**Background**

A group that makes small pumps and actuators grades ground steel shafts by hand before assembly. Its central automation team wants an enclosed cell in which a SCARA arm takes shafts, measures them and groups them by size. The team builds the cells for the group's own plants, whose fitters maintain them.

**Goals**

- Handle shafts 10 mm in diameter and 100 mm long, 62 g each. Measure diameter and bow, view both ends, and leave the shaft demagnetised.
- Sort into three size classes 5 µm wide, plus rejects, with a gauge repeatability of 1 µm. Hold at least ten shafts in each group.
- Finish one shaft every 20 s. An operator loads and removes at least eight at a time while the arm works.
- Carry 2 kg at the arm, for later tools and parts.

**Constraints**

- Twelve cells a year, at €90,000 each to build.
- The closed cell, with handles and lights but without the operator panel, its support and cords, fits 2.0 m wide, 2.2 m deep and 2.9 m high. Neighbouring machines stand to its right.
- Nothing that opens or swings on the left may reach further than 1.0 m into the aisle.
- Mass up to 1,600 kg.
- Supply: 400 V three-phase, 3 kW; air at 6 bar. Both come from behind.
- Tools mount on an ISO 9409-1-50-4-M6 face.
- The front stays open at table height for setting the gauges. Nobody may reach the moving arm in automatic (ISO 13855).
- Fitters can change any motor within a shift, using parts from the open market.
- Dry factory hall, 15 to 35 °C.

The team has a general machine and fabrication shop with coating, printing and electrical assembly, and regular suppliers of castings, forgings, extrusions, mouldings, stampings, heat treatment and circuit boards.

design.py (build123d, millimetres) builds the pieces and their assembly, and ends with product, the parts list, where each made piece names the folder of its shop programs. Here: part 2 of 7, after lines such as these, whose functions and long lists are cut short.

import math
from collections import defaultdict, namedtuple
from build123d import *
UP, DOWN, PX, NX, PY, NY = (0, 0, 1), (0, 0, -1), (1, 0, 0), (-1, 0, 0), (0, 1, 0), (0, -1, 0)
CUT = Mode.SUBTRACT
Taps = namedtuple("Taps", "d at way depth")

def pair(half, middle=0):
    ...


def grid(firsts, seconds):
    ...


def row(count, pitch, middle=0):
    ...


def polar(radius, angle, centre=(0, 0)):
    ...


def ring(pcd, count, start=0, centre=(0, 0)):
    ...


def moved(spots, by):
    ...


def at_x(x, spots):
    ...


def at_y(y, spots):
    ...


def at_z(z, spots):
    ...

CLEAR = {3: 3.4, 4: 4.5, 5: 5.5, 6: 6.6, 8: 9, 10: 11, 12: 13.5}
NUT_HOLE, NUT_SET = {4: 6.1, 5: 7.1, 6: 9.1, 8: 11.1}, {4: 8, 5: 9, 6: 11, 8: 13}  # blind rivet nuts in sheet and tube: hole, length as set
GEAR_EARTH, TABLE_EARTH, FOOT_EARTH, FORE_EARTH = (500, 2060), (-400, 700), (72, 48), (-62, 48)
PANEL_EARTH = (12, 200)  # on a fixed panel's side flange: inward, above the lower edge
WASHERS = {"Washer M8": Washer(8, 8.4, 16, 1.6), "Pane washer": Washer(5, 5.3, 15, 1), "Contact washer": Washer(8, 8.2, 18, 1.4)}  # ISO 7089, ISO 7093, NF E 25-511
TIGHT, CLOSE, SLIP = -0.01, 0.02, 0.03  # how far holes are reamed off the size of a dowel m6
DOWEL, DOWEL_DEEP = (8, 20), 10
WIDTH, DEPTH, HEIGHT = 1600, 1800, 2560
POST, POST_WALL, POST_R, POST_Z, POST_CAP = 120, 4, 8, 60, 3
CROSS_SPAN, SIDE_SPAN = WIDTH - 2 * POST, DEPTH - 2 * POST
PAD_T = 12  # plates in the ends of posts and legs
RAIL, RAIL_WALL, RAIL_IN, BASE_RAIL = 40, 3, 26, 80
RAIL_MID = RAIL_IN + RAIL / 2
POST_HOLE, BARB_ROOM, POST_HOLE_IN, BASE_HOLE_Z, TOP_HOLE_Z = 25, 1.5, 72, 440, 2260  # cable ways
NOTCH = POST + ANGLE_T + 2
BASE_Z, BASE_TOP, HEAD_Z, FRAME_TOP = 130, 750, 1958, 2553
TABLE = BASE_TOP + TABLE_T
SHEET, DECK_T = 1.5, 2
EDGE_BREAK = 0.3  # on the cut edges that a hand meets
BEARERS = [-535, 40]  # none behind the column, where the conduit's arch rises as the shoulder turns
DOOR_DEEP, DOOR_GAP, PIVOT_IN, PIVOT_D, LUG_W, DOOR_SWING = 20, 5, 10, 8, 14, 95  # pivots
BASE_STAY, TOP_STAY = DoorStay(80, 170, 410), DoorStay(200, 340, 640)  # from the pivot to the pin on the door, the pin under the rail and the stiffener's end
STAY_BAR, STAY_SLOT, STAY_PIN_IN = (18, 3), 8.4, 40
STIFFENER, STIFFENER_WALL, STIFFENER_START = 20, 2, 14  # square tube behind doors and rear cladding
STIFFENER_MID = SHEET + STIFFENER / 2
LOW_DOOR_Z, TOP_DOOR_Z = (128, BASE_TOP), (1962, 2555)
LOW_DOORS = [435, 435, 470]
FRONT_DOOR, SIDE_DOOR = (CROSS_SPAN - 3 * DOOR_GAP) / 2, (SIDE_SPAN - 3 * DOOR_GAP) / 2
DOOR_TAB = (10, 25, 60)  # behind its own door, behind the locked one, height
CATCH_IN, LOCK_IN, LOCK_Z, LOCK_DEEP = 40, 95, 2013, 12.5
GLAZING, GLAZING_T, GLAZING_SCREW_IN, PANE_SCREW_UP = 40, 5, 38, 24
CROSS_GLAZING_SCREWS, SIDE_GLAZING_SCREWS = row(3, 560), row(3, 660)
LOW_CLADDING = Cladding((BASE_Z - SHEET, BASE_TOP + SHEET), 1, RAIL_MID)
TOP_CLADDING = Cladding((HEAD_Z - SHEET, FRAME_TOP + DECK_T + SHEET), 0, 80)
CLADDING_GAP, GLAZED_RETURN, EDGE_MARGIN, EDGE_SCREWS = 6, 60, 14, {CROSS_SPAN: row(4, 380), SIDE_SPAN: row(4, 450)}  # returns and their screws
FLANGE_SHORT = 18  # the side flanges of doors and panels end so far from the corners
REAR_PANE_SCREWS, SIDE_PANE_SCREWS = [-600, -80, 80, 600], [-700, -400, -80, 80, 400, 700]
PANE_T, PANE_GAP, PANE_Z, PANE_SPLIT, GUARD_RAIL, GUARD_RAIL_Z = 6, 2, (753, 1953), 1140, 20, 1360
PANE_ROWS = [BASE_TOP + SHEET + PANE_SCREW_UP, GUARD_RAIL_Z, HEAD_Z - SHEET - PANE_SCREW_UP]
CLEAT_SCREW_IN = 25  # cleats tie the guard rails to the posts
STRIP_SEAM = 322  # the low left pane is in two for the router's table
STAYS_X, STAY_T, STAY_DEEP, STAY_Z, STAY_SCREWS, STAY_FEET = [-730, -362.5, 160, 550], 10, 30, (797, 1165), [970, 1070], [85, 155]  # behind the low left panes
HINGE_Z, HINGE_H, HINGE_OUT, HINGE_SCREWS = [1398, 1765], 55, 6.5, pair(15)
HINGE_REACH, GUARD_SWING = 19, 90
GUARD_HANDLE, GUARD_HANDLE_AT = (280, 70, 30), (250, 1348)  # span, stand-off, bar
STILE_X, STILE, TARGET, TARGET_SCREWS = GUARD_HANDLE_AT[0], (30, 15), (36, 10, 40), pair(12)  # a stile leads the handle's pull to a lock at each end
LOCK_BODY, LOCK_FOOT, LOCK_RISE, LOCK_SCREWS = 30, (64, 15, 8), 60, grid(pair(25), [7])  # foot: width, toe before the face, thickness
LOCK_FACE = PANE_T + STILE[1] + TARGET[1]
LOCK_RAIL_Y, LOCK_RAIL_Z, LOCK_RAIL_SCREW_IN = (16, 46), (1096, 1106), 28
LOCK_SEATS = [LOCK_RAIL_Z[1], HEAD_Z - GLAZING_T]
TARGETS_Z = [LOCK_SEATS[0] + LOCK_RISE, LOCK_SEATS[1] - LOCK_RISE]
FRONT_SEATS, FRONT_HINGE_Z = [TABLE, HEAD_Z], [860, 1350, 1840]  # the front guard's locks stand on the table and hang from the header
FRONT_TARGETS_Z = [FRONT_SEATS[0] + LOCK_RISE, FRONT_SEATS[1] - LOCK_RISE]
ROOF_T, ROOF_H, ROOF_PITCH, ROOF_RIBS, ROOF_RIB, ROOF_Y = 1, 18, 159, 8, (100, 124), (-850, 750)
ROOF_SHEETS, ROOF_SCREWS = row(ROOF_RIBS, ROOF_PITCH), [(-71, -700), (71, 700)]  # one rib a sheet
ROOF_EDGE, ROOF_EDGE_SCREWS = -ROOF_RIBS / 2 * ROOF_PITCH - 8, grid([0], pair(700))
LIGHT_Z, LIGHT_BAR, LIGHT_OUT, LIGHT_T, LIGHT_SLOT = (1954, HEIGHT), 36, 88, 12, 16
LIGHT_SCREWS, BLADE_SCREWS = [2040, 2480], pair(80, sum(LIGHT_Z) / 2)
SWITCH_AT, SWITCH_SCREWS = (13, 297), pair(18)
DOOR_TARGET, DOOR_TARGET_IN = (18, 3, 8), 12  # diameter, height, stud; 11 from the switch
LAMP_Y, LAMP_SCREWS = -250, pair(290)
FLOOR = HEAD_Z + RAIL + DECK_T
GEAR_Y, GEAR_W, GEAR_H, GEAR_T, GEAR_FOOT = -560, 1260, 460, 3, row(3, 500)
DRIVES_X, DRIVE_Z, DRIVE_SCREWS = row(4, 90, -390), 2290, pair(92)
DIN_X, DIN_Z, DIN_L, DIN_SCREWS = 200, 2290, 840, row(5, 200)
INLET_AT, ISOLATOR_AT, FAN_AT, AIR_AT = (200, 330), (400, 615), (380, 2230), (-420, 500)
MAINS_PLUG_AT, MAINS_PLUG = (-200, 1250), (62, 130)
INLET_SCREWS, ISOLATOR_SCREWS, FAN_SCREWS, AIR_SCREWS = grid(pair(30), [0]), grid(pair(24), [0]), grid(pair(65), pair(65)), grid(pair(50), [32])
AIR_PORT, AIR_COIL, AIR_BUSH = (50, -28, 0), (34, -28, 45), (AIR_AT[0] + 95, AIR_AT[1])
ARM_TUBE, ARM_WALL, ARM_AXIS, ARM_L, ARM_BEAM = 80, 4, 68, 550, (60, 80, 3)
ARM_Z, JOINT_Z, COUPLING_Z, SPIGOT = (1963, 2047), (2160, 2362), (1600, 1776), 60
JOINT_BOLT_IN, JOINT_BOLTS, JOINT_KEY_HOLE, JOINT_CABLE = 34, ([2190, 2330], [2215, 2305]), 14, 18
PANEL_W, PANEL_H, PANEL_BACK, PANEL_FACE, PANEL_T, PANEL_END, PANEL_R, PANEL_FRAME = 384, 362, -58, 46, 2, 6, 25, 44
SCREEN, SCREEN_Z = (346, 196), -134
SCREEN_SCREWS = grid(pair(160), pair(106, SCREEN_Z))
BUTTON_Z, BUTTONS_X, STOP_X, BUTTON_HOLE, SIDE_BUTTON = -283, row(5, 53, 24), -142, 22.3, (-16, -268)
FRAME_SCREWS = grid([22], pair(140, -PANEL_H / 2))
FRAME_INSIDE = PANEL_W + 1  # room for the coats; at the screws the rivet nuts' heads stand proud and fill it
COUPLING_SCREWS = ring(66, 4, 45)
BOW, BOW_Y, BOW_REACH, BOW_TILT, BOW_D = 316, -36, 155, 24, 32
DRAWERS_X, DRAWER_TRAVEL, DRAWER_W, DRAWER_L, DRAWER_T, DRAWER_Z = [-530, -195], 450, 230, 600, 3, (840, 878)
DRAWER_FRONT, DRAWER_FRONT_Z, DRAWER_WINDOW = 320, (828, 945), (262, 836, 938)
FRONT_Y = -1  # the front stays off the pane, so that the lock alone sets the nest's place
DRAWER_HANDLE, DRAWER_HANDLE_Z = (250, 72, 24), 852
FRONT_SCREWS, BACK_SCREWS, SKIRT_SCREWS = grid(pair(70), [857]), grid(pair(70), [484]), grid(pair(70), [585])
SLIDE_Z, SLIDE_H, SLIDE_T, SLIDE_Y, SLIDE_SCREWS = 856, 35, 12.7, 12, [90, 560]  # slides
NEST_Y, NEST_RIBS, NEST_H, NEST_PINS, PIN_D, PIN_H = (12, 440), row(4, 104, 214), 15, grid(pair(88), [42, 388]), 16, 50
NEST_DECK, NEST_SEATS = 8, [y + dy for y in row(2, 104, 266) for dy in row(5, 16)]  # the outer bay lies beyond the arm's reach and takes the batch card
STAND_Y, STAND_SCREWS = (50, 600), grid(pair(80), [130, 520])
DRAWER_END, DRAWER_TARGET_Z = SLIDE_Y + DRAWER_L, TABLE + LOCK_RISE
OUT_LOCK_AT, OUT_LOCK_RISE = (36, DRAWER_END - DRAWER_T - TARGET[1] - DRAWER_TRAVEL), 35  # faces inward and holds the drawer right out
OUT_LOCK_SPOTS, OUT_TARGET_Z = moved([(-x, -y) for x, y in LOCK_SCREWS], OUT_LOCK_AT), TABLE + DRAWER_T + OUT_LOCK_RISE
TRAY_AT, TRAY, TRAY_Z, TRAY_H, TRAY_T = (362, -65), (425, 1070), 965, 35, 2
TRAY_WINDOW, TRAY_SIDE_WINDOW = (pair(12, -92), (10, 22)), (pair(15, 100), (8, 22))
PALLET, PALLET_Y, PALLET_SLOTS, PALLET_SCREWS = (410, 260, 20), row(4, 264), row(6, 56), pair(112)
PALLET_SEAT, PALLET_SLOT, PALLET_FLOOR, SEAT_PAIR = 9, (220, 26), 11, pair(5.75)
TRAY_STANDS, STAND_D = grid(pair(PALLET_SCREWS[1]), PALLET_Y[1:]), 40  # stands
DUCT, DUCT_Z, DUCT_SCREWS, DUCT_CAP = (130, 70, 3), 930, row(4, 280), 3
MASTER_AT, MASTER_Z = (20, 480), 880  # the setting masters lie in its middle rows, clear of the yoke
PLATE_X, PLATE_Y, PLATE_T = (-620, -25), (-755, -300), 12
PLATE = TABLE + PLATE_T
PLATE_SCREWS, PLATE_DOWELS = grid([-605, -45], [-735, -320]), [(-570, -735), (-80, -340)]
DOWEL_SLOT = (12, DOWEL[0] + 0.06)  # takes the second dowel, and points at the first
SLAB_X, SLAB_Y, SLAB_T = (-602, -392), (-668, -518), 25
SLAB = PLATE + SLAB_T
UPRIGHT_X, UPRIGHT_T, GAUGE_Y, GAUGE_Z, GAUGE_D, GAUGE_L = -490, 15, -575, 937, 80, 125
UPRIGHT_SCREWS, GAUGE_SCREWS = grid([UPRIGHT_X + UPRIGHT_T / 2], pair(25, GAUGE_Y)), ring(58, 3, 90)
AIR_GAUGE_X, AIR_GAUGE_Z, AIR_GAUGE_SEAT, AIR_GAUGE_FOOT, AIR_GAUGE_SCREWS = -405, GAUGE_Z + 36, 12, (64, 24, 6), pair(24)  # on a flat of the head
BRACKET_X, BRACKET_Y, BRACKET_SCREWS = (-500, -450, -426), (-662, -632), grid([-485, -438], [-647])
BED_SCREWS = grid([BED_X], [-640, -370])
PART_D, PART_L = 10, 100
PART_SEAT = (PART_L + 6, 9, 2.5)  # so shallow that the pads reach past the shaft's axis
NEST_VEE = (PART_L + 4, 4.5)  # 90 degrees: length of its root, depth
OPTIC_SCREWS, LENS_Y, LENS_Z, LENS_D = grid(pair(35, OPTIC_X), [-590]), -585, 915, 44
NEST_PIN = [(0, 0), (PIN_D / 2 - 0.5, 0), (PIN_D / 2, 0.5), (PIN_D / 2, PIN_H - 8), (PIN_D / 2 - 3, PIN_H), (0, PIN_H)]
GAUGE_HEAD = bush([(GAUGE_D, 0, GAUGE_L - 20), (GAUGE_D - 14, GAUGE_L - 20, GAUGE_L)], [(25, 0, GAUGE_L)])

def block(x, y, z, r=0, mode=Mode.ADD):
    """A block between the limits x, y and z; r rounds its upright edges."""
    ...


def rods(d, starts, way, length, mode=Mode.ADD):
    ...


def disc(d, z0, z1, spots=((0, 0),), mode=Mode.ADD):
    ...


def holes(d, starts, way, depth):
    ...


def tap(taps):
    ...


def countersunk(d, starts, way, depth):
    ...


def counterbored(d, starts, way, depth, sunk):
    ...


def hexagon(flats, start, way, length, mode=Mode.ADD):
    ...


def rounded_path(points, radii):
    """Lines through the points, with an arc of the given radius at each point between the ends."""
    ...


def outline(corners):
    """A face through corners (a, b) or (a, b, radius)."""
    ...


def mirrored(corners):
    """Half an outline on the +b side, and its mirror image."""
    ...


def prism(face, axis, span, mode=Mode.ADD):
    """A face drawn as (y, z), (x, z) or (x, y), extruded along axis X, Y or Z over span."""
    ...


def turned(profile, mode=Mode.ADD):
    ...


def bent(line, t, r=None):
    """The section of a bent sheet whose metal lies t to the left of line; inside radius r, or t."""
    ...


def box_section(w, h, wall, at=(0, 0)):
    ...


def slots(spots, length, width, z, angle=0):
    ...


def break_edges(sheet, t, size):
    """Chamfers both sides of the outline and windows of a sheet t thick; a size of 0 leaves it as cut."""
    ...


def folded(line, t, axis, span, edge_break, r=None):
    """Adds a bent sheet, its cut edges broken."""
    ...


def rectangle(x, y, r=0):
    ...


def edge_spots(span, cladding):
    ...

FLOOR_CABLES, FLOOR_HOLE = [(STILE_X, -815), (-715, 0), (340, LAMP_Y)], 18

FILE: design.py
RIGHT_DECK_NUTS = [(WIDTH / 2 - y, x) for x, y in edge_spots(SIDE_SPAN, TOP_CLADDING)]
DECK_NUTS = [  # for the top panels' upper returns: front deck, rear deck
    [(x, y) for x, y in RIGHT_DECK_NUTS if y < 0],
    [(x, y) for x, y in RIGHT_DECK_NUTS if y > 0] + [(x, DEPTH / 2 - y) for x, y in edge_spots(CROSS_SPAN, TOP_CLADDING)],
]


def make_deck(nuts, edge_break):
    x, y, a, b = WIDTH / 2 - RAIL_IN - 2, DEPTH / 2 - RAIL_IN - 2, WIDTH / 2 - NOTCH, DEPTH / 2 - NOTCH
    with BuildPart() as deck:
        prism(outline([(x, 0.5), (x, b), (a, b, 4), (a, y), (-a, y), (-a, b, 4), (-x, b), (-x, 0.5)]), "Z", (0, DECK_T))
        break_edges(deck, DECK_T, edge_break)
        slots(grid(row(ROOF_RIBS, ROOF_PITCH), [550]), 240, 60, (0, DECK_T), 90)  # air leaves under the roof's ribs
        holes(NUT_HOLE[4], at_z(0, moved(grid(ROOF_SHEETS, [0]), ROOF_SCREWS[1]) + moved(grid(pair(ROOF_EDGE), [0]), ROOF_EDGE_SCREWS[1])), UP, DECK_T)
        holes(NUT_HOLE[6], at_z(0, nuts), UP, DECK_T)
    return deck.part


def make_roof_deck(edge_break=EDGE_BREAK):
    """The front one, which lies the other way round."""
    return make_deck([(-x, -y) for x, y in DECK_NUTS[0]], edge_break)


def make_rear_roof_deck(edge_break=EDGE_BREAK):
    return make_deck(DECK_NUTS[1], edge_break)


def make_roofing(line, screws, edge_break):
    with BuildPart() as roof:
        folded(line, ROOF_T, "Y", ROOF_Y, edge_break)
        holes(CLEAR[4], at_z(0, screws), UP, ROOF_T)
    return roof.part


def make_roof_sheet(edge_break=EDGE_BREAK):
    crown, foot, edge = ROOF_RIB[0] / 2, ROOF_RIB[1] / 2, ROOF_PITCH / 2 - 0.3
    return make_roofing([(-edge, 0), (-foot, 0), (-crown, ROOF_H), (crown, ROOF_H), (foot, 0), (edge, 0)], ROOF_SCREWS, edge_break)


def make_roof_edge(edge_break=EDGE_BREAK):
    flank = (ROOF_RIB[1] - ROOF_RIB[0]) / 2
    return make_roofing([(-30 - flank, ROOF_H), (-10 - flank, ROOF_H), (-10, 0), (7.7, 0)], ROOF_EDGE_SCREWS, edge_break)


FOOT_STEM, WEDGE_STUD = (20, 120), PAD_T + 4


def make_levelling_foot():
    with BuildPart() as foot:
        turned([(0, 0), (45, 0), (45, 7), (20, FOOT_STEM[0] - 2), (8, FOOT_STEM[0]), (8, FOOT_STEM[1]), (0, FOOT_STEM[1])])
        hexagon(24, (0, 0, FOOT_STEM[0] - 2), UP, 12)
    return foot.part


def make_wedge_base():
    with BuildPart() as base:
        block(pair(53), pair(45), (0, 16), r=4)
    return base.part


def make_wedge_top():
    with BuildPart() as top:
        block(pair(53), pair(45), (16, POST_Z), r=4)
        hexagon(19, (0, -45, 30), NY, 9)
        disc(12, POST_Z, POST_Z + WEDGE_STUD)
    return top.part


# ---- Doors and panels

def make_door(width, z, edge_break, lock=False, target=False):
    """A folded pan, pivot on x = 0, middle on z = 0."""
    left, right, top, corner = -PIVOT_IN, width - PIVOT_IN, (z[1] - z[0]) / 2, 2 * SHEET
    with BuildPart() as door:
        folded([(DOOR_DEEP, top), (0, top), (0, -top), (DOOR_DEEP, -top)], SHEET, "X", (left + corner, right - corner), edge_break)
        folded([(left, DOOR_DEEP), (left, 0), (right, 0), (right, DOOR_DEEP)], SHEET, "Z", pair(top - FLANGE_SHORT), edge_break)
        holes(PIVOT_D + 0.3, [(0, PIVOT_IN, top)], DOWN, 2 * top)
        if lock:  # it hangs the other way up, pivot on the right
            prism(lock_section(0.2, (right - LOCK_IN, sum(z) / 2 - LOCK_Z)), "Y", (0, SHEET), CUT)
        if target:
            holes(CLEAR[5], [(right - DOOR_TARGET_IN, 0, SWITCH_AT[1] - sum(z) / 2)], PY, SHEET)
    return door.part


def lock_section(play, at=(0, 0)):
    with BuildSketch() as section:
        with Locations(at):
            Circle((19 + play) / 2)
            Rectangle(16 + play, 30, mode=Mode.INTERSECT)
    return section.sketch


def make_base_door(edge_break=EDGE_BREAK):
    return make_door(LOW_DOORS[0], LOW_DOOR_Z, edge_break)


def make_wide_base_door(edge_break=EDGE_BREAK):
    return make_door(LOW_DOORS[2], LOW_DOOR_Z, edge_break, target=True)


def make_front_door(edge_break=EDGE_BREAK):
    return make_door(FRONT_DOOR, TOP_DOOR_Z, edge_break)


def make_front_lock_door(edge_break=EDGE_BREAK):
    return make_door(FRONT_DOOR, TOP_DOOR_Z, edge_break, lock=True)


def make_side_door(edge_break=EDGE_BREAK):
    return make_door(SIDE_DOOR, TOP_DOOR_Z, edge_break)


def make_side_lock_door(edge_break=EDGE_BREAK):
    return make_door(SIDE_DOOR, TOP_DOOR_Z, edge_break, lock=True)


def make_door_tab():
    """Lies behind the door with the lock, so that neither opens without the key"""
    own, other, high = DOOR_TAB
    with BuildPart() as tab:
        prism(rectangle((-own, other), pair(high / 2), 3), "Y", (DOOR_DEEP, DOOR_DEEP + DECK_T))
    return tab.part


def make_door_stiffener(stay):
    """Takes the stay's pull along the door; drilled through, so that it serves either hand"""
    with BuildPart() as tube:
        prism(box_section(STIFFENER, STIFFENER, STIFFENER_WALL, (STIFFENER_MID, 0)), "X", (STIFFENER_START, stay.stiffener))
        holes(NUT_HOLE[6], [(stay.door, STIFFENER_MID, STIFFENER / 2)], DOWN, STIFFENER)
    return tube.part


def make_base_stiffener():
    return make_door_stiffener(BASE_STAY)


def make_top_stiffener():
    return make_door_stiffener(TOP_STAY)


def stay_line(stay, swing):
    """From a stay's pin on the door, swung so far open, to its pin under the rail."""
    return Vector(stay.rail, STAY_PIN_IN - PIVOT_IN) - Vector(stay.door, STIFFENER_MID - PIVOT_IN).rotate(Axis.Z, -swing)


def make_door_stay(stay):
    """The end of its slot stops the door, on a lever of 65 (base) or 159 (overhead)"""
    (wide, thick), near = STAY_BAR, round(stay_line(stay, 0).length) - 2 * PIVOT_D
    far = round(stay_line(stay, DOOR_SWING).length + PIVOT_D / 2, 1)
    with BuildPart() as bar:
        with BuildSketch() as plan:
            with Locations((far / 2, 0)):
                SlotOverall(far + wide, wide)
        extrude(plan.sketch, thick)
        disc(STAY_SLOT, 0, thick, mode=CUT)
        slots([((near + far) / 2, 0)], far - near, STAY_SLOT, (0, thick))
    return bar.part


def make_base_stay():
    return make_door_stay(BASE_STAY)


def make_top_stay():
    return make_door_stay(TOP_STAY)


def make_pivot_lug():
    with BuildPart() as lug:
        block(pair(LUG_W / 2), (0, RAIL_IN - PIVOT_IN), (0, PAD_T))
        disc(LUG_W, 0, PAD_T)
        Hole(3)
    return lug.part


PIVOT_WASHER, PIVOT_SHOULDER = 1.6, 3.8


def make_pivot_screw():
    with BuildPart() as screw:
        turned([(0, -9), (3, -9), (3, 0), (PIVOT_D / 2, 0), (PIVOT_D / 2, PIVOT_SHOULDER), (6, PIVOT_SHOULDER), (6, PIVOT_SHOULDER + 2), (0, PIVOT_SHOULDER + 2)])
        hexagon(3, (0, 0, PIVOT_SHOULDER + 2), DOWN, 2.5, CUT)
    return screw.part


def make_pivot_washer():
    with BuildPart() as washer:
        disc(13, 0, PIVOT_WASHER)
        Hole(PIVOT_D / 2 + 0.1)
    return washer.part


def make_door_catch():
    with BuildPart() as catch:
        disc(20, 0, RAIL_IN - SHEET)
        disc(6, -8, 0)
    return catch.part


def make_lock_barrel():
    with BuildPart() as barrel:
        rods(23, [(0, 0, 0)], NY, 2.5)
        prism(lock_section(0), "Y", (0, LOCK_DEEP - 0.3))
        holes(13.2, [(0, -2.5, 0)], PY, 20)
        holes(15.2, [(0, -2.5, 0)], PY, 2)
    return barrel.part


PLUG_TAPS = [Taps(4, [(0, LOCK_DEEP, 0)], NY, 7)]


def make_lock_plug():
    with BuildPart() as plug:
        rods(13, [(0, -2.5, 0)], PY, LOCK_DEEP + 2.5)
        rods(15, [(0, -2.5, 0)], PY, 1.9)
        block(pair(1), (-2.5, 3), pair(4), mode=CUT)
        tap(PLUG_TAPS)
    return plug.part


def make_lock_tongue():
    with BuildPart() as tongue:
        prism(rectangle(pair(8), (-28, 8), 4), "Y", (LOCK_DEEP, LOCK_DEEP + 2))
        holes(CLEAR[4], [(0, LOCK_DEEP, 0)], PY, 2)
    return tongue.part


def make_lock_nut():
    with BuildPart() as nut:
        hexagon(22, (0, SHEET, 0), PY, 3)
        holes(19, [(0, 0, 0)], PY, 6)
    return nut.part


def make_lock_keeper():
    with BuildPart() as keeper:
        prism(bent([(RAIL_IN, HEAD_Z + 8), (RAIL_IN, HEAD_Z + 22), (LOCK_DEEP - 0.2, HEAD_Z + 22), (LOCK_DEEP - 0.2, HEAD_Z + 38)], DECK_T), "X", pair(20))
    return keeper.part


def panel_earth(span, cladding):
    """Where the earth screw's head bears on a side flange, in the gap to the post."""
    return span / 2 - CLADDING_GAP, PANEL_EARTH[0], cladding.z[0] + PANEL_EARTH[1]


def make_cladding(span, cladding, screws, edge_break, openings=()):
    """A pan that hugs two rails. One return is screwed down with the glazing angle, the other to the low rail or the roof deck."""
    (z, glazed, edge_in), x = cladding, span / 2 - CLADDING_GAP
    deep = [edge_in + EDGE_MARGIN] * 2
    deep[glazed] = GLAZED_RETURN
    with BuildPart() as panel:
        folded([(deep[1], z[1]), (0, z[1]), (0, z[0]), (deep[0], z[0])], SHEET, "X", pair(x - 2 * SHEET), edge_break)
        folded([(-x, DOOR_DEEP), (-x, 0), (x, 0), (x, DOOR_DEEP)], SHEET, "Z", (z[0] + FLANGE_SHORT, z[1] - FLANGE_SHORT), edge_break)
        for end, spots in ((glazed, grid(screws, [GLAZING_SCREW_IN])), (1 - glazed, edge_spots(span, cladding))):
            holes(CLEAR[6], at_z(z[end], spots), (UP, DOWN)[end], SHEET)
        holes(CLEAR[5], [panel_earth(span, cladding)], NX, SHEET)
        for d, spots in openings:
            holes(d, at_y(0, spots), PY, SHEET)
    return panel.part


def make_side_cladding(edge_break=EDGE_BREAK):
    return make_cladding(SIDE_SPAN, LOW_CLADDING, SIDE_GLAZING_SCREWS, edge_break)


def make_rear_cladding(edge_break=EDGE_BREAK):
    screws = moved(INLET_SCREWS, INLET_AT) + moved(ISOLATOR_SCREWS, ISOLATOR_AT)
    openings = [(CLEAR[5], screws), (NUT_HOLE[5], moved(AIR_SCREWS, AIR_AT)), (FLOOR_HOLE, [AIR_BUSH]), (46, [INLET_AT]), (34, [ISOLATOR_AT])]
    return make_cladding(CROSS_SPAN, LOW_CLADDING, CROSS_GLAZING_SCREWS, edge_break, openings)


def make_cladding_rib():
    """Leads the pull of mains cord and air hose into the returns"""
    with BuildPart() as rib:
        prism(box_section(STIFFENER, STIFFENER, STIFFENER_WALL, (0, STIFFENER_MID)), "Z", (BASE_Z + 2, BASE_TOP - 2))
    return rib.part


def make_right_top_panel(edge_break=EDGE_BREAK):
    return make_cladding(SIDE_SPAN, TOP_CLADDING, SIDE_GLAZING_SCREWS, edge_break)


def make_rear_top_panel(edge_break=EDGE_BREAK):
    return make_cladding(CROSS_SPAN, TOP_CLADDING, CROSS_GLAZING_SCREWS, edge_break, [(CLEAR[5], moved(FAN_SCREWS, FAN_AT)), (125, [FAN_AT])])


# ---- Guards

GUARD_LOCK_SPOTS = [spot for x in pair(STILE_X) for spot in moved(LOCK_SCREWS, (x, LOCK_FACE))]


def make_glazing_angle(span, screws, pane_screws, extra=()):
    with BuildPart() as angle:
        block(pair(span / 2 - 7), (PANE_T, PANE_T + GLAZING), (0, GLAZING_T))
        block(pair(span / 2 - 7), (PANE_T, PANE_T + GLAZING_T), (0, GLAZING))
        holes(CLEAR[6], at_z(0, grid(screws, [GLAZING_SCREW_IN])), UP, GLAZING_T)
        holes(5, at_y(PANE_T, grid(pane_screws, [PANE_SCREW_UP])), PY, GLAZING_T)
        if extra:
            holes(4, at_z(0, extra), UP, GLAZING_T)
    return angle.part


def make_side_glazing_angle():
    return make_glazing_angle(SIDE_SPAN, SIDE_GLAZING_SCREWS, SIDE_PANE_SCREWS, GUARD_LOCK_SPOTS)


def make_rear_glazing_angle():
    return make_glazing_angle(CROSS_SPAN, CROSS_GLAZING_SCREWS, REAR_PANE_SCREWS)


def cleat_spots(span):
    return grid(pair(span / 2 - CLEAT_SCREW_IN), [0])


def make_guard_rail(span, screws):
    with BuildPart() as rail:
        block(pair(span / 2 - 2), (PANE_T, PANE_T + GUARD_RAIL), pair(GUARD_RAIL / 2))
        holes(5, at_y(PANE_T, grid(screws, [0])), PY, GUARD_RAIL)
        holes(6, at_y(PANE_T, cleat_spots(span)), PY, GUARD_RAIL)
    return rail.part


def make_rail_cleat():
    """Between a post, at x = 0, and the back of a guard rail"""
    heel, high = PANE_T + GUARD_RAIL, pair(GUARD_RAIL / 2)
    with BuildPart() as cleat:
        block((0, GLAZING), (heel, heel + GLAZING_T), high)
        block((0, GLAZING_T), (heel, heel + GLAZING), high)
        holes(CLEAR[8], [(0, RAIL_MID, 0)], PX, GLAZING_T)
        holes(CLEAR[6], [(CLEAT_SCREW_IN, heel, 0)], PY, GLAZING_T)
    return cleat.part


def make_side_guard_rail():
    return make_guard_rail(SIDE_SPAN, SIDE_PANE_SCREWS)


def make_rear_guard_rail():
    return make_guard_rail(CROSS_SPAN, REAR_PANE_SCREWS)


def make_pane(x, z, drilled, windows=()):
    with BuildPart() as pane:
        prism(rectangle(x, z, 3), "Y", (0, PANE_T))
        for d, spots in drilled:
            holes(d, at_y(0, spots), PY, PANE_T)
        for window in windows:
            prism(rectangle(*window, 6), "Y", (0, PANE_T), CUT)
    return pane.part


def make_half_pane(span, screws):
    return make_pane((PANE_GAP, span / 2 - PANE_GAP), PANE_Z, [(CLEAR[6], grid([x for x in screws if x > 0], PANE_ROWS))])


def make_side_pane():
    return make_half_pane(SIDE_SPAN, SIDE_PANE_SCREWS)


def make_rear_pane():
    return make_half_pane(CROSS_SPAN, REAR_PANE_SCREWS)


def make_drawer_pane():
    windows = [(pair(DRAWER_WINDOW[0] / 2, x), DRAWER_WINDOW[1:]) for x in DRAWERS_X]
    return make_pane((PANE_GAP - SIDE_SPAN / 2, STRIP_SEAM - 0.5), (PANE_Z[0], PANE_SPLIT), [(CLEAR[6], grid(SIDE_PANE_SCREWS[:4], PANE_ROWS[:1]) + grid(STAYS_X[:3], STAY_SCREWS))], windows)


def make_short_pane():
    return make_pane((STRIP_SEAM + 0.5, SIDE_SPAN / 2 - PANE_GAP), (PANE_Z[0], PANE_SPLIT), [(CLEAR[6], grid(SIDE_PANE_SCREWS[4:], PANE_ROWS[:1]) + grid(STAYS_X[3:], STAY_SCREWS))])


def make_pane_stay():
    """Backs the low panes, carries the lock rail and stops the lower edge of the guard doors"""
    (low, top), back, heel, toe = STAY_Z, PANE_T + STAY_DEEP, STAY_FEET[0] - 12, STAY_FEET[1] + 12
    finger, ledge = LOCK_RAIL_Y[0] - 1, LOCK_RAIL_Z[0]
    with BuildPart() as stay:
        prism(outline([(PANE_T, low), (heel, low, 5), (heel, TABLE), (toe, TABLE), (toe, low + 8, 5), (back, low + 45, 20), (back, ledge), (finger, ledge, 1), (finger, top, 5), (PANE_T, top)]), "X", pair(STAY_T / 2))
        holes(5, at_y(PANE_T, grid([0], STAY_SCREWS)), PY, 14)
        holes(5, at_z(TABLE, grid([0], STAY_FEET)), UP, 14)
        holes(5, [(0, LOCK_RAIL_SCREW_IN, ledge)], DOWN, 14)
    return stay.part


def make_lock_rail():
    with BuildPart() as rail:
        block((STAYS_X[0] - STAY_T, STAYS_X[-1] + STAY_T), LOCK_RAIL_Y, LOCK_RAIL_Z)
        disc(CLEAR[5], *LOCK_RAIL_Z, grid(STAYS_X, [LOCK_RAIL_SCREW_IN]), CUT)
        disc(4, *LOCK_RAIL_Z, GUARD_LOCK_SPOTS, CUT)
    return rail.part


Guard = namedtuple("Guard", "door stile hinge_x hinges_z low seats targets_z lock_screws")
SIDE_GUARD = Guard("Guard door", "Guard stile", SIDE_SPAN / 2 - PANE_GAP, HINGE_Z, PANE_SPLIT + 3, LOCK_SEATS, TARGETS_Z, (16, 12))
FRONT_GUARD = Guard("Front guard door", "Front guard stile", CROSS_SPAN / 2 - PANE_GAP, FRONT_HINGE_Z, PANE_Z[0] + 3, FRONT_SEATS, FRONT_TARGETS_Z, (16, 14))
HANDLE_SPOTS = grid(GUARD_HANDLE_AT[:1], pair(GUARD_HANDLE[0] / 2, GUARD_HANDLE_AT[1]))


def leaf_spots(guard):
    return [(guard.hinge_x - HINGE_REACH, z + dz) for z in guard.hinges_z for dz in HINGE_SCREWS]


def target_spots(guard):
    return grid([STILE_X], [z + dz for z in guard.targets_z for dz in TARGET_SCREWS])


def make_guard_pane(guard):
    return make_pane((PANE_GAP, guard.hinge_x - 3), (guard.low, PANE_Z[1] - 3), [(CLEAR[5], leaf_spots(guard)), (CLEAR[8], HANDLE_SPOTS), (CLEAR[4], target_spots(guard))])


def make_guard_door():
    return make_guard_pane(SIDE_GUARD)


def make_front_guard_door():
    return make_guard_pane(FRONT_GUARD)


def make_stile(guard):
    (wide, deep), (low, top) = STILE, guard.targets_z
    with BuildPart() as stile:
        block(pair(wide / 2, STILE_X), (PANE_T, PANE_T + deep), (low - TARGET[2] / 2, top + TARGET[2] / 2))
        holes(CLEAR[8], at_y(PANE_T, HANDLE_SPOTS), PY, deep)
        holes(CLEAR[4], at_y(PANE_T, target_spots(guard)), PY, deep)
    return stile.part


def make_guard_stile():
    return make_stile(SIDE_GUARD)


def make_front_guard_stile():
    return make_stile(FRONT_GUARD)

def make_hinge_leaf(side):
    """The pin is the z axis; side 1 is the frame's leaf, with the two outer knuckles."""
    third = HINGE_H / 6
    with BuildPart() as leaf:
        block((side * 7, side * 28), (HINGE_OUT - 5, HINGE_OUT), pair(HINGE_H / 2 - 6 * (side < 0)))
        for z in [(-3 * third, -third), (third, 3 * third)] if side > 0 else [pair(third - 0.1)]:
            disc(12, *z)
            block((0, side * 8), (HINGE_OUT - 5, HINGE_OUT - 0.5), z)
        for end in (1, -1) if side > 0 else ():  # stops the door at a right angle
            block((-HINGE_OUT, 3), (-14, 0), (end * (HINGE_H / 2 - 5.5), end * HINGE_H / 2))
        disc(*((5, -third, third) if side > 0 else (5.1, -third, third)), mode=Mode.ADD if side > 0 else CUT)
        holes(CLEAR[5], at_y(HINGE_OUT, grid([side * HINGE_REACH], HINGE_SCREWS)), NY, 5)
    return leaf.part


TARGET_TAPS = [Taps(4, at_y(0, grid([0], TARGET_SCREWS)), PY, TARGET[1])]


def make_guard_target():
    with BuildPart() as target:
        prism(rectangle(pair(TARGET[0] / 2), pair(TARGET[2] / 2), 3), "Y", (0, TARGET[1]))
        tap(TARGET_TAPS)
    return target.part


def make_guard_lock(rise):
    """Stands on z = 0; its magnet's face is y = 0"""
    wide, toe, thick = LOCK_FOOT
    with BuildPart() as lock:
        block(pair(wide / 2), (-toe, LOCK_BODY), (0, thick), r=3)
        block(pair(TARGET[0] / 2), (0, LOCK_BODY), (thick, rise + TARGET[2] / 2), r=3)
        holes(CLEAR[4], at_z(0, LOCK_SCREWS), UP, thick)
    return lock.part


def make_switch(size, screws):
    """A sensor housing on z = 0, with two sunk screws along x."""
    with BuildPart() as switch:
        block(pair(size[0] / 2), pair(size[1] / 2), (0, size[2]), r=2)
        counterbored(4, at_z(size[2], grid(screws, [0])), DOWN, size[2], size[2] - 6)
    return switch.part


# ---- Corner lights: x along the diagonal from the post's corner

def post_corner(size=150):
    return outline([(0, 0), (-size, size), (-size, -size)])


def make_light_bar():
    with BuildPart() as bar:
        block((-10, LIGHT_BAR), pair(15), LIGHT_Z)
        prism(post_corner(), "Z", LIGHT_Z, CUT)
        block((LIGHT_BAR - LIGHT_SLOT, LIGHT_BAR), pair(LIGHT_T / 2 + 0.1), LIGHT_Z, mode=CUT)
        counterbored(4, at_x(LIGHT_BAR - LIGHT_SLOT, grid([0], LIGHT_SCREWS)), NX, 30, 8)
        holes(CLEAR[4], at_y(-15, BLADE_SPOTS), PY, 15)
        tap(LIGHT_TAPS)
    return bar.part


BLADE_SPOTS = grid([LIGHT_BAR - 7], BLADE_SCREWS)
LIGHT_TAPS = [Taps(4, at_y(LIGHT_T / 2 + 0.1, BLADE_SPOTS), PY, 8.9)]


def make_light_blade():
    with BuildPart() as blade:
        prism(rectangle((LIGHT_BAR - LIGHT_SLOT, LIGHT_OUT), LIGHT_Z, 1), "Y", pair(LIGHT_T / 2))
        holes(CLEAR[4], at_y(-LIGHT_T / 2, BLADE_SPOTS), PY, LIGHT_T)
    return blade.part


# ---- Control gear

GEAR_SPOTS = grid(DRIVES_X, [DRIVE_Z + z for z in DRIVE_SCREWS]) + [(DIN_X + x, DIN_Z) for x in DIN_SCREWS] + [GEAR_EARTH]


def make_gear_plate():
    with BuildPart() as plate:
        prism(bent([(GEAR_Y, FLOOR + GEAR_H), (GEAR_Y, FLOOR), (GEAR_Y + 45, FLOOR)], GEAR_T), "X", pair(GEAR_W / 2))
        holes(CLEAR[6], at_z(FLOOR, grid(GEAR_FOOT, BEARERS[:1])), UP, GEAR_T)
        holes(NUT_HOLE[5], at_y(GEAR_Y, GEAR_SPOTS), PY, GEAR_T)
    return plate.part


def make_servo_drive(width):
    with BuildPart() as drive:
        block(pair(width / 2), (-4, 0), pair(100))
        block(pair(width / 2), (-150, -4), pair(84), r=2)
        for z in (-55, 0, 55):
            block(pair(10), (-162, -150), pair(20, z))  # plugs
        for x in row(4, 8):
            block(pair(1.5, x), (-130, -20), (81, 84), mode=CUT)
        holes(CLEAR[5], at_y(0, grid([0], DRIVE_SCREWS)), NY, 4)
    return drive.part


def make_din_rail():
    with BuildPart() as rail:  # EN 60715 top hat rail 35 x 7.5
        prism(outline(mirrored([(0, 13.5), (-6.5, 13.5), (-6.5, 17.5), (-7.5, 17.5), (-7.5, 12.5), (-1, 12.5)])), "X", pair(DIN_L / 2))
        holes(CLEAR[5], at_y(0, grid(DIN_SCREWS, [0])), NY, 1)
    return rail.part


def make_din_device(width, high, deep, ways):
    with BuildPart() as device:
        prism(outline(mirrored([(-2, high / 2), (-0.7 * deep, high / 2), (-0.7 * deep, 23), (-deep, 23, 2)])), "X", pair(width / 2))
        prism(outline(mirrored([(0, 16.9), (-6.5, 16.9), (-6.5, 17.5), (-7.5, 17.5)])), "X", pair(width / 2), CUT)  # the claws for the rail
        holes(3.5, at_y(-0.7 * deep, grid(row(ways, width / ways), pair(high / 2 - 8))), PY, 5)
    return device.part


def panel_taps(spots):
    return [Taps(5, at_y(0, spots), PY, 12)]


def make_panel_unit(screws, size, nose, out):
    """A unit screwed behind a panel at y = 0; its nose looks through."""
    with BuildPart() as unit:
        prism(rectangle(pair(size[0] / 2), pair(size[2] / 2), 5), "Y", (0, size[1]))
        rods(nose, [(0, 0, 0)], NY, out)
        holes(0.7 * nose, [(0, -out, 0)], PY, 0.8 * out)
        tap(panel_taps(screws))
    return unit.part


def make_air_unit():
    """Hangs outside a panel at y = 0: bowl and drain below, knob and dump valve's coil above, gauge in front. The air flows along x."""
    out, y, _ = AIR_PORT
    regulator = (-18, y)
    with BuildPart() as unit:
        prism(rectangle(pair(60), (-22, 42), 4), "Y", (-3, 0))
        block(pair(40), pair(25, y), pair(22), r=4)
        for d, z0, z1 in ((10, -122, -110), (40, -110, -22), (34, 22, 70)):
            disc(d, z0, z1, [regulator])
        block((8, AIR_COIL[0]), pair(15, y), (22, 60), r=2)
        rods(40, [(regulator[0], y - 25, 0)], NY, 20)
        rods(18, [(-out, y, 0)], PX, 2 * out)
        holes(11.8, [(-out, y, 0)], PX, 12)  # inlet G1/4
        holes(CLEAR[5], at_y(0, AIR_SCREWS), NY, 3)
    return unit.part


def make_mains_plug():
    """Lies on z = 0, its cord toward -y."""
    d, length = MAINS_PLUG
    with BuildPart() as plug:
        for size, y0, y1 in ((28, 0, 22), (d - 12, 22, length - 50), (d, length - 50, length - 36), (d - 6, length - 36, length)):
            rods(size, [(0, y0, d / 2)], PY, y1 - y0)
        holes(d - 10, [(0, length, d / 2)], NY, 36)
        rods(5, at_y(length - 36, ring(26.5, 5, centre=(0, d / 2))), PY, 34)
    return plug.part


def make_lamp():
    with BuildPart() as lamp:
        block(pair(305), pair(20), (0, 3), r=4)
        prism(outline([(-20, 3), (20, 3), (20, 28, 12), (-20, 28, 12)]), "X", pair(275))
        holes(CLEAR[4], at_z(0, grid(LAMP_SCREWS, [0])), UP, 3)
    return lamp.part


# ---- Swing arm

SPIGOT_D = ARM_TUBE - 2 * ARM_WALL - 0.8
ARM_MID = sum(ARM_Z) / 2
ARM_SCREW_Z = ([JOINT_Z[0] - 18, JOINT_Z[0] - 45], [COUPLING_Z[1] + 18, COUPLING_Z[1] + 45])


def joint_taps():
    a = JOINT_BOLT_IN * math.sqrt(0.5)
    return [Taps(8, at_z(z, [(-a, side * a)]), (1, side, 0), 18) for side, heights in zip((-1, 1), JOINT_BOLTS) for z in heights]


def make_wall_joint():
    with BuildPart() as housing:
        prism(outline(mirrored([(0, 0), (-38, 38), (-35, 41), (ARM_AXIS + 41, 41, 40)])), "Z", JOINT_Z)
        disc(60.2, *JOINT_Z, [(ARM_AXIS, 0)], CUT)
        disc(72.2, JOINT_Z[1] - 16, JOINT_Z[1], [(ARM_AXIS, 0)], CUT)
        block((-30, ARM_AXIS), pair(24), pair(16, TOP_HOLE_Z), mode=CUT)  # cable way
        for z in (JOINT_Z[0] + 27, JOINT_Z[1] - 27):  # screws that set the friction
            holes(22, [(ARM_AXIS + 41, 0, z)], NX, 5)
            rods(18, [(ARM_AXIS + 36, 0, z)], PX, 4)
            block((ARM_AXIS + 38, ARM_AXIS + 41), pair(1), pair(6, z), mode=CUT)
        tap(joint_taps())
    return housing.part


def spigot_taps(heights):
    return [Taps(8, at_y(-SPIGOT_D / 2, grid([0], heights)), PY, 13)]


def make_wall_spindle():
    with BuildPart() as spindle:
        disc(SPIGOT_D, JOINT_Z[0] - SPIGOT, JOINT_Z[0] - 0.3)
        disc(60, JOINT_Z[0] - 1, JOINT_Z[1] - 16)
        disc(70, JOINT_Z[1] - 16, JOINT_Z[1] - 10)
        disc(48, JOINT_Z[0] - SPIGOT, JOINT_Z[1], mode=CUT)
        block((-40, 0), pair(40), pair(12, TOP_HOLE_Z), mode=CUT)
        tap(spigot_taps(ARM_SCREW_Z[0]))
    return spindle.part


TUBE_RIB = ARM_TUBE - 2 * ARM_WALL + 0.2  # the ribs are drawn folded over, as they sit in the tube


def make_tube_plug():
    with BuildPart() as plug:
        disc(76, 0, 1.5)
        disc(70, -8, 0)
        for z in (-7, -4):
            disc(TUBE_RIB, z, z + 0.8)
        disc(66, -8, 0, mode=CUT)
    return plug.part


def make_arm_tube(z, screws, toward):
    with BuildPart() as tube:
        disc(ARM_TUBE, *z)
        disc(ARM_TUBE - 2 * ARM_WALL, *z, mode=CUT)
        holes(CLEAR[8], at_y(0, grid([0], screws)), NY, ARM_TUBE)
        holes(POST_HOLE, [(0, 0, ARM_MID)], toward, ARM_TUBE)  # cable way
    return tube.part


def make_neck_tube():
    return make_arm_tube((ARM_Z[0] + 3, JOINT_Z[0] - 1), ARM_SCREW_Z[0], PX)


def make_drop_tube():
    return make_arm_tube((COUPLING_Z[1] + 1, ARM_Z[1]), ARM_SCREW_Z[1], NX)


def make_neck_cap():
    with BuildPart() as cap:
        disc(ARM_TUBE, 0, 3)
    return cap.part


def make_arm_beam():
    with BuildPart() as beam:
        prism(box_section(*ARM_BEAM), "X", (0, ARM_L))
        disc(ARM_TUBE + 0.2, -ARM_TUBE, ARM_TUBE, [(0, 0), (ARM_L, 0)], CUT)
    return beam.part


COUPLING_TAPS = [Taps(6, at_z(COUPLING_Z[0], COUPLING_SCREWS), UP, 16)]


def make_coupling_sleeve():
    with BuildPart() as sleeve:
        prism(outline(mirrored([(44, 44, 36), (-44, 44, 10)])), "Z", COUPLING_Z)
        disc(60.2, COUPLING_Z[0] + 40, COUPLING_Z[1], mode=CUT)
        disc(70.4, COUPLING_Z[0] + 40, COUPLING_Z[0] + 48.3, mode=CUT)
        disc(44, *COUPLING_Z, mode=CUT)
        tap(COUPLING_TAPS)
    return sleeve.part


def make_coupling_spindle():
    with BuildPart() as spindle:
        disc(SPIGOT_D, COUPLING_Z[1] + 0.3, COUPLING_Z[1] + SPIGOT)
        disc(60, COUPLING_Z[0] + 41, COUPLING_Z[1] + 1)
        disc(70, COUPLING_Z[0] + 41, COUPLING_Z[0] + 48.3)
        disc(44, COUPLING_Z[0], COUPLING_Z[1] + SPIGOT, mode=CUT)
        tap(spigot_taps(ARM_SCREW_Z[1]))
    return spindle.part


# ---- Operator panel: z from its top, face toward +y

SHELL_FRONT = PANEL_FACE - PANEL_T - 3


def make_panel_shell():
    x = PANEL_W / 2
    with BuildPart() as shell:
        prism(bent([(-x, SHELL_FRONT), (-x, PANEL_BACK), (x, PANEL_BACK), (x, SHELL_FRONT)], PANEL_T, PANEL_R - PANEL_T), "Z", (PANEL_END - PANEL_H, -PANEL_END))
        holes(NUT_HOLE[4], at_x(-x, FRAME_SCREWS), PX, PANEL_W)
        holes(BUTTON_HOLE, at_x(x, [SIDE_BUTTON]), NX, PANEL_T)
    return shell.part


def make_panel_end(drilled, edge_break):
    with BuildPart() as end:
        prism(outline([(-PANEL_W / 2, PANEL_FACE - PANEL_T, 3), (-PANEL_W / 2, PANEL_BACK, PANEL_R), (PANEL_W / 2, PANEL_BACK, PANEL_R), (PANEL_W / 2, PANEL_FACE - PANEL_T, 3)]), "Z", (0, PANEL_END))
        break_edges(end, PANEL_END, edge_break)
        for d, spots in drilled:
            holes(d, at_z(0, spots), UP, PANEL_END)
    return end.part


BOW_SPOTS = grid(pair(BOW / 2), [BOW_Y])


def make_panel_top(edge_break=EDGE_BREAK):
    return make_panel_end([(CLEAR[6], COUPLING_SCREWS), (40, [(0, 0)])], edge_break)


def make_panel_bottom(edge_break=EDGE_BREAK):
    return make_panel_end([(CLEAR[8], BOW_SPOTS)], edge_break)


def face_openings(y):
    prism(rectangle(pair(SCREEN[0] / 2), pair(SCREEN[1] / 2, SCREEN_Z), 2), "Y", y, CUT)
    holes(BUTTON_HOLE, at_y(y[0], grid(BUTTONS_X + [STOP_X], [BUTTON_Z])), PY, PANEL_T)
    holes(CLEAR[3], at_y(y[0], SCREEN_SCREWS), PY, PANEL_T)


def make_panel_frame(edge_break=EDGE_BREAK):
    x, back = FRAME_INSIDE / 2 + PANEL_T, PANEL_FACE - PANEL_FRAME
    with BuildPart() as frame:
        prism(bent([(x, back), (x, PANEL_FACE), (-x, PANEL_FACE), (-x, back)], PANEL_T), "Z", (-PANEL_H, 0))
        face_openings((PANEL_FACE - PANEL_T, PANEL_FACE))
        break_edges(frame, PANEL_T, edge_break)
        holes(CLEAR[4], at_x(-x, FRAME_SCREWS), PX, 2 * x)
    return frame.part


def make_fascia(edge_break=EDGE_BREAK):
    with BuildPart() as fascia:
        prism(rectangle(pair(PANEL_W / 2 - 1), (-PANEL_H, 0), 2), "Y", (PANEL_FACE, PANEL_FACE + PANEL_T))
        face_openings((PANEL_FACE, PANEL_FACE + PANEL_T))
        break_edges(fascia, PANEL_T, edge_break)
    return fascia.part


SCREEN_TAPS = [Taps(3, at_y(PANEL_FACE - PANEL_T, SCREEN_SCREWS), NY, 8)]


def make_touch_screen():
    back = PANEL_FACE - PANEL_T
    with BuildPart() as screen:
        prism(rectangle(pair(SCREEN[0] / 2 - 0.4), pair(SCREEN[1] / 2 - 0.4, SCREEN_Z), 2), "Y", (back, PANEL_FACE + PANEL_T))
        block(pair(180), (back - 10, back), pair(112, SCREEN_Z))
        block(pair(130), (back - 45, back - 10), pair(80, SCREEN_Z), r=4)
        tap(SCREEN_TAPS)
    return screen.part


BUTTON_THREAD = 14


def make_button(style):
    """For a 22.3 hole, IEC 60947-5-1; the panel's face is z = 0."""
    with BuildPart() as button:
        disc(22, -BUTTON_THREAD, 0)
        if style == "stop":
            turned([(0, 0), (14.5, 0), (14.5, 12), (20, 16), (20, 23, 3), (0, 28)])
        else:
            turned([(0, 0), (15, 0), (15, 8, 2), (12, 8), (12, 10, 1.5), (0, 10)])
        if style == "selector":
            block(pair(3), pair(14), (9, 26), r=2.5)
    return button.part


def make_contact_block():
    with BuildPart() as contacts:
        disc(29, -12, 0)
        block(pair(15), pair(19), (-42, -12), r=2)
        holes(22, [(0, 0, 0)], DOWN, BUTTON_THREAD)
    return contacts.part


def make_stop_collar():
    with BuildPart() as collar:
        disc(60, 0, 1)
        Hole(BUTTON_HOLE / 2)
    return collar.part


BOW_TAPS = [Taps(8, at_z(0, BOW_SPOTS), DOWN, 14)]


def make_panel_bow():
    knee = -BOW_D / 2 - 10
    reach, drop = polar(BOW_REACH, -BOW_TILT)
    side = [(BOW_Y, 0), (BOW_Y, knee), (BOW_Y + reach, knee + drop)]
    corners = [Vector(corner) for corner in at_x(-BOW / 2, side) + at_x(BOW / 2, side[::-1])]
    edges, last = rounded_path(corners, [0.7 * BOW_D] * 4)
    with BuildPart() as bow:
        with BuildSketch(Plane(corners[0], z_dir=DOWN)):
            Circle(BOW_D / 2)
        sweep(path=Wire([*edges, Edge.make_line(last, corners[-1])]))
        tap(BOW_TAPS)
    return bow.part


# ---- Drawers, drawn shut: y inward from the pane's outer face

SLIDE_X = DRAWER_W / 2 + SLIDE_T
SLIDE_SPOTS = grid(SLIDE_SCREWS, [SLIDE_Z])
BACK_Y = DRAWER_TRAVEL + PANE_T + 1  # it stays off the pane, so that the lock alone takes the pull


def make_drawer_pan(edge_break=EDGE_BREAK):
    x, (low, top) = DRAWER_W / 2, DRAWER_Z
    with BuildPart() as pan:
        prism(bent([(x, low), (x, top), (-x, top), (-x, low)], DRAWER_T), "Y", (2 * DRAWER_T + 3, DRAWER_END))
        prism(bent([(40, top), (FRONT_Y, top), (FRONT_Y, low)], DRAWER_T), "X", pair(x - 2 * DRAWER_T - 3))
        for side in (-1, 1):  # bend reliefs
            block((side * (x - 2 * DRAWER_T - 3), side * (x - 2 * DRAWER_T)), (FRONT_Y, 2 * DRAWER_T + 3), (low, top), mode=CUT)
        break_edges(pan, DRAWER_T, edge_break)
        holes(CLEAR[4], at_x(-x, SLIDE_SPOTS), PX, DRAWER_W)
        holes(NUT_HOLE[5], at_y(FRONT_Y, FRONT_SCREWS), PY, DRAWER_T)
        holes(CLEAR[5], at_z(top, BACK_SCREWS + SKIRT_SCREWS), DOWN, DRAWER_T)
        holes(CLEAR[6], at_z(top, NEST_PINS), DOWN, DRAWER_T)
    return pan.part


DRAWER_HANDLE_SPOTS = grid(pair(DRAWER_HANDLE[0] / 2), [DRAWER_HANDLE_Z])


def make_drawer_front(edge_break=EDGE_BREAK):
    with BuildPart() as front:
        prism(rectangle(pair(DRAWER_FRONT / 2), DRAWER_FRONT_Z, 3), "Y", (-DRAWER_T, 0))
        break_edges(front, DRAWER_T, edge_break)
        holes(CLEAR[5], at_y(0, FRONT_SCREWS), NY, DRAWER_T)
        holes(CLEAR[6], at_y(0, DRAWER_HANDLE_SPOTS), NY, DRAWER_T)
    return front.part


def make_drawer_back(edge_break=EDGE_BREAK):
    """Shuts the window above the pan when the drawer is out."""
    top = DRAWER_Z[1]
    with BuildPart() as back:
        folded([(BACK_Y, DRAWER_FRONT_Z[1]), (BACK_Y, top), (BACK_Y + 42, top)], DRAWER_T, "X", pair(DRAWER_FRONT / 2), edge_break)
        holes(CLEAR[5], at_z(top, BACK_SCREWS), UP, DRAWER_T)
    return back.part


SKIRT_SPOTS = grid([0], [DRAWER_TARGET_Z + z for z in TARGET_SCREWS])
OUT_TARGET_SPOTS = grid(OUT_LOCK_AT[:1], [OUT_TARGET_Z + z for z in TARGET_SCREWS])


def make_drawer_skirt(edge_break=EDGE_BREAK):
    """Its front leg shuts the window under the pan; the rear one carries a target for each lock"""
    top, front, rear = DRAWER_Z[1] - DRAWER_T, DRAWER_WINDOW[1] + 2, OUT_TARGET_Z - TARGET[2] / 2 - 2
    with BuildPart() as skirt:
        folded([(DRAWER_END, rear), (DRAWER_END, top), (BACK_Y, top), (BACK_Y, front)], DRAWER_T, "X", pair(DRAWER_W / 2 - 2 * DRAWER_T - 1), edge_break)
        holes(CLEAR[5], at_z(top, BACK_SCREWS + SKIRT_SCREWS), DOWN, DRAWER_T)
        holes(CLEAR[4], at_y(DRAWER_END, SKIRT_SPOTS + OUT_TARGET_SPOTS), NY, DRAWER_T)
    return skirt.part


def part_seats(spots, floor):
    length, width, deep = PART_SEAT
    with BuildSketch() as seats:
        with Locations(*spots):
            RectangleRounded(length, width, 3.5, rotation=90)
    prism(seats.sketch, "Z", (floor - deep, floor), CUT)


def make_drawer_nest():
    """Each shaft centres itself in a vee."""
    x, deck, (length, deep) = DRAWER_W / 2 - 4, NEST_DECK, NEST_VEE
    with BuildPart() as nest:
        block(pair(x), NEST_Y, (0, deck), r=5)
        for y in NEST_RIBS:
            block(pair(x), pair(5, y), (deck, NEST_H))
        for y in NEST_SEATS:
            prism(outline([(y - deep, deck), (y, deck - deep), (y + deep, deck)]), "X", pair(length / 2), CUT)
        with Locations(*at_z(deck - deep / 2, grid(pair(length / 2), NEST_SEATS))):
            Cone(0, deep, deep, rotation=(0, 0, 90), mode=CUT)
        block(pair(53), pair(37, sum(NEST_RIBS[:2]) / 2), (deck - PART_SEAT[2], deck), r=3.5, mode=CUT)  # for a card A7
        holes(CLEAR[6], at_z(deck, NEST_PINS), DOWN, deck)
    return nest.part


def make_nest_pin():
    with BuildPart() as pin:
        turned(NEST_PIN)
        holes(6, [(0, 0, 0)], UP, 16)
    return pin.part


def make_drawer_stand():
    x, top = SLIDE_X + DRAWER_T, SLIDE_Z + SLIDE_H / 2
    with BuildPart() as stand:
        prism(bent([(-x, top), (-x, TABLE), (x, TABLE), (x, top)], DRAWER_T), "Y", STAND_Y)
        holes(CLEAR[4], at_x(-x, SLIDE_SPOTS), PX, 2 * x)
        holes(CLEAR[8], at_z(TABLE, STAND_SCREWS), UP, DRAWER_T)
        holes(CLEAR[4], at_z(TABLE, OUT_LOCK_SPOTS), UP, DRAWER_T)
    return stand.part


SLIDE_HOLES = grid(SLIDE_SCREWS, [0])
OUTER_SLIDE_TAPS, INNER_SLIDE_TAPS = [Taps(4, at_x(SLIDE_T, SLIDE_HOLES), NX, 3.2)], [Taps(4, at_x(0, SLIDE_HOLES), PX, 9)]


def slide_section(play):
    return outline(mirrored([(0, 10 + play), (4 - play, 10 + play), (6.5, 13 + play), (9.2 + play, 10 + play)]))


def make_outer_slide():
    with BuildPart() as rail:
        block((1, SLIDE_T), (SLIDE_Y, DRAWER_END), pair(SLIDE_H / 2))
        prism(slide_section(0.15), "Y", (SLIDE_Y, DRAWER_END), CUT)
        holes(4, at_x(SLIDE_T, SLIDE_HOLES), NX, 4)
    return rail.part


def make_inner_slide():
    with BuildPart() as rail:
        prism(slide_section(0), "Y", (SLIDE_Y, DRAWER_END))
        tap(INNER_SLIDE_TAPS)
    return rail.part


# ---- Tray

DUCT_SPOTS = grid(DUCT_SCREWS, [TRAY_Z + 20])
PALLET_SPOTS = grid(PALLET_SCREWS, PALLET_Y)


def make_tray(edge_break=EDGE_BREAK):
    x, y, corner = TRAY[0] / 2, TRAY[1] / 2, 2 * TRAY_T + 2
    with BuildPart() as tray:
        folded([(-x, TRAY_H), (-x, 0), (x, 0), (x, TRAY_H)], TRAY_T, "Y", pair(y - corner), edge_break)
        folded([(-y, TRAY_H), (-y, 0), (y, 0), (y, TRAY_H)], TRAY_T, "X", pair(x - corner), edge_break)
        prism(rectangle(*TRAY_WINDOW, 3), "Y", (-y, TRAY_T - y), CUT)
        prism(rectangle(*TRAY_SIDE_WINDOW, 3), "X", (-x, TRAY_T - x), CUT)
        holes(CLEAR[8], at_z(0, PALLET_SPOTS), UP, TRAY_T)
        holes(CLEAR[6], at_x(x, moved(DUCT_SPOTS, (0, -TRAY_Z))), NX, TRAY_T)
    return tray.part


def make_pallet():
    with BuildPart() as pallet:
        block(pair(PALLET[0] / 2), pair(PALLET[1] / 2), (0, PALLET[2]), r=8)
        slots(grid(PALLET_SLOTS, [0]), *PALLET_SLOT, (PALLET_FLOOR, PALLET[2]), 90)  # room for the pads
        part_seats([(x + side, 0) for x in PALLET_SLOTS for side in SEAT_PAIR], PALLET_FLOOR)
        disc(CLEAR[8], 0, PALLET_SEAT, grid(PALLET_SCREWS, [0]), CUT)
        disc(WASHERS["Washer M8"].d + 1, PALLET_SEAT, PALLET[2], grid(PALLET_SCREWS, [0]), CUT)
    return pallet.part


def make_stand(top):
    with BuildPart() as stand:
        disc(STAND_D, 0, top - TABLE)
        holes(8, [(0, 0, 0)], UP, 22)
        holes(8, [(0, 0, top - TABLE)], DOWN, 22)
    return stand.part


def make_tray_stand():
    return make_stand(TRAY_Z)


def make_master_stand():
    return make_stand(MASTER_Z)


DUCT_L = TRAY[1] - 20


def make_tray_duct():
    with BuildPart() as duct:
        prism(box_section(*DUCT, (DUCT[0] / 2, DUCT[1] / 2)), "Y", pair(DUCT_L / 2))
        holes(NUT_HOLE[6], at_x(0, moved(DUCT_SPOTS, (0, -DUCT_Z))), PX, DUCT[2])
    return duct.part


def make_duct_cap():
    with BuildPart() as cap:
        prism(rectangle((0, DUCT[0]), (0, DUCT[1]), 2 * DUCT[2]), "Y", (0, DUCT_CAP))
    return cap.part


# ---- Gauge stations. Four level probes read diameter and sideways bow, and one from below the upright bow; together they give the bow at any angle.
# The air gauge reads the diameter in the middle; the turner shows both ends of the shaft to the micrometer.
# The insides of air gauge, micrometer, turner and demagnetiser are left out

def make_gauge_plate(edge_break=EDGE_BREAK):
    (x, y), (u, v) = PLATE_DOWELS
    with BuildPart() as plate:
        block(PLATE_X, PLATE_Y, (TABLE, PLATE), r=3)
        break_edges(plate, PLATE_T, edge_break)
        holes(CLEAR[8], at_z(TABLE, PLATE_SCREWS), UP, PLATE_T)
        holes(DOWEL[0] + SLIP, [(x, y, TABLE)], UP, PLATE_T)
        slots([(u, v)], *DOWEL_SLOT, (TABLE, PLATE), math.degrees(math.atan2(v - y, u - x)))
        countersunk(6, at_z(TABLE, UPRIGHT_SCREWS + BRACKET_SCREWS + BED_SCREWS), UP, PLATE_T)
        counterbored(6, at_z(TABLE, OPTIC_SCREWS), UP, PLATE_T, 7)
    return plate.part


def make_gauge_slab():
    with BuildPart() as slab:
        block(SLAB_X, SLAB_Y, (PLATE, SLAB))
        holes(CLEAR[6], at_z(SLAB, UPRIGHT_SCREWS + BRACKET_SCREWS), DOWN, SLAB_T)
    return slab.part


GAUGE_SPOTS = moved(GAUGE_SCREWS, (GAUGE_Y, GAUGE_Z))
UPRIGHT_KNOB = (UPRIGHT_X, GAUGE_Y - 25, 850)


def make_gauge_upright():
    r = GAUGE_D / 2 + 5
    with BuildPart() as upright:
        block((UPRIGHT_X, UPRIGHT_X + UPRIGHT_T), pair(r, GAUGE_Y), (SLAB, GAUGE_Z))
        rods(2 * r, [(UPRIGHT_X, GAUGE_Y, GAUGE_Z)], PX, UPRIGHT_T)
        countersunk(6, at_x(UPRIGHT_X, GAUGE_SPOTS), PX, UPRIGHT_T)
        holes(20, [(UPRIGHT_X, GAUGE_Y, GAUGE_Z)], PX, UPRIGHT_T)  # M20 x 1.5
        holes(6, [UPRIGHT_KNOB], PX, UPRIGHT_T)
        holes(6, at_z(SLAB, UPRIGHT_SCREWS), UP, 18)
    return upright.part


AIR_GAUGE_ALONG = AIR_GAUGE_X - UPRIGHT_X - UPRIGHT_T
HEAD_FLAT = (AIR_GAUGE_ALONG - AIR_GAUGE_FOOT[0] / 2 - 2, GAUGE_L)


def make_gauge_head():
    flat = AIR_GAUGE_Z - GAUGE_Z
    with BuildPart() as head:
        turned(GAUGE_HEAD)
        block(pair(GAUGE_D), (flat, GAUGE_D), HEAD_FLAT, mode=CUT)
        holes(6, at_z(0, GAUGE_SCREWS), UP, 16)
        holes(4, at_y(flat, grid([0], [AIR_GAUGE_ALONG + along for along in AIR_GAUGE_SCREWS])), NY, 10)
    return head.part


def make_air_gauge():
    """A fork with two opposed jets, into which the gripper dips the shaft; the air comes in on -y."""
    (length, wide, thick), seat, gap = AIR_GAUGE_FOOT, AIR_GAUGE_SEAT, PART_D / 2 + 0.05
    half = [(wide / 2, 0), (wide / 2, seat + 7), (gap + 2, seat + 7), (gap, seat + 3), (gap, thick)]
    with BuildPart() as gauge:
        block(pair(length / 2), pair(wide / 2), (0, thick))
        prism(outline(half + [(-y, z) for y, z in half[::-1]]), "X", pair(16))
        holes(1.5, [(0, -wide / 2, seat)], PY, wide - 2)
        countersunk(4, at_z(thick, grid(AIR_GAUGE_SCREWS, [0])), DOWN, thick)
    return gauge.part
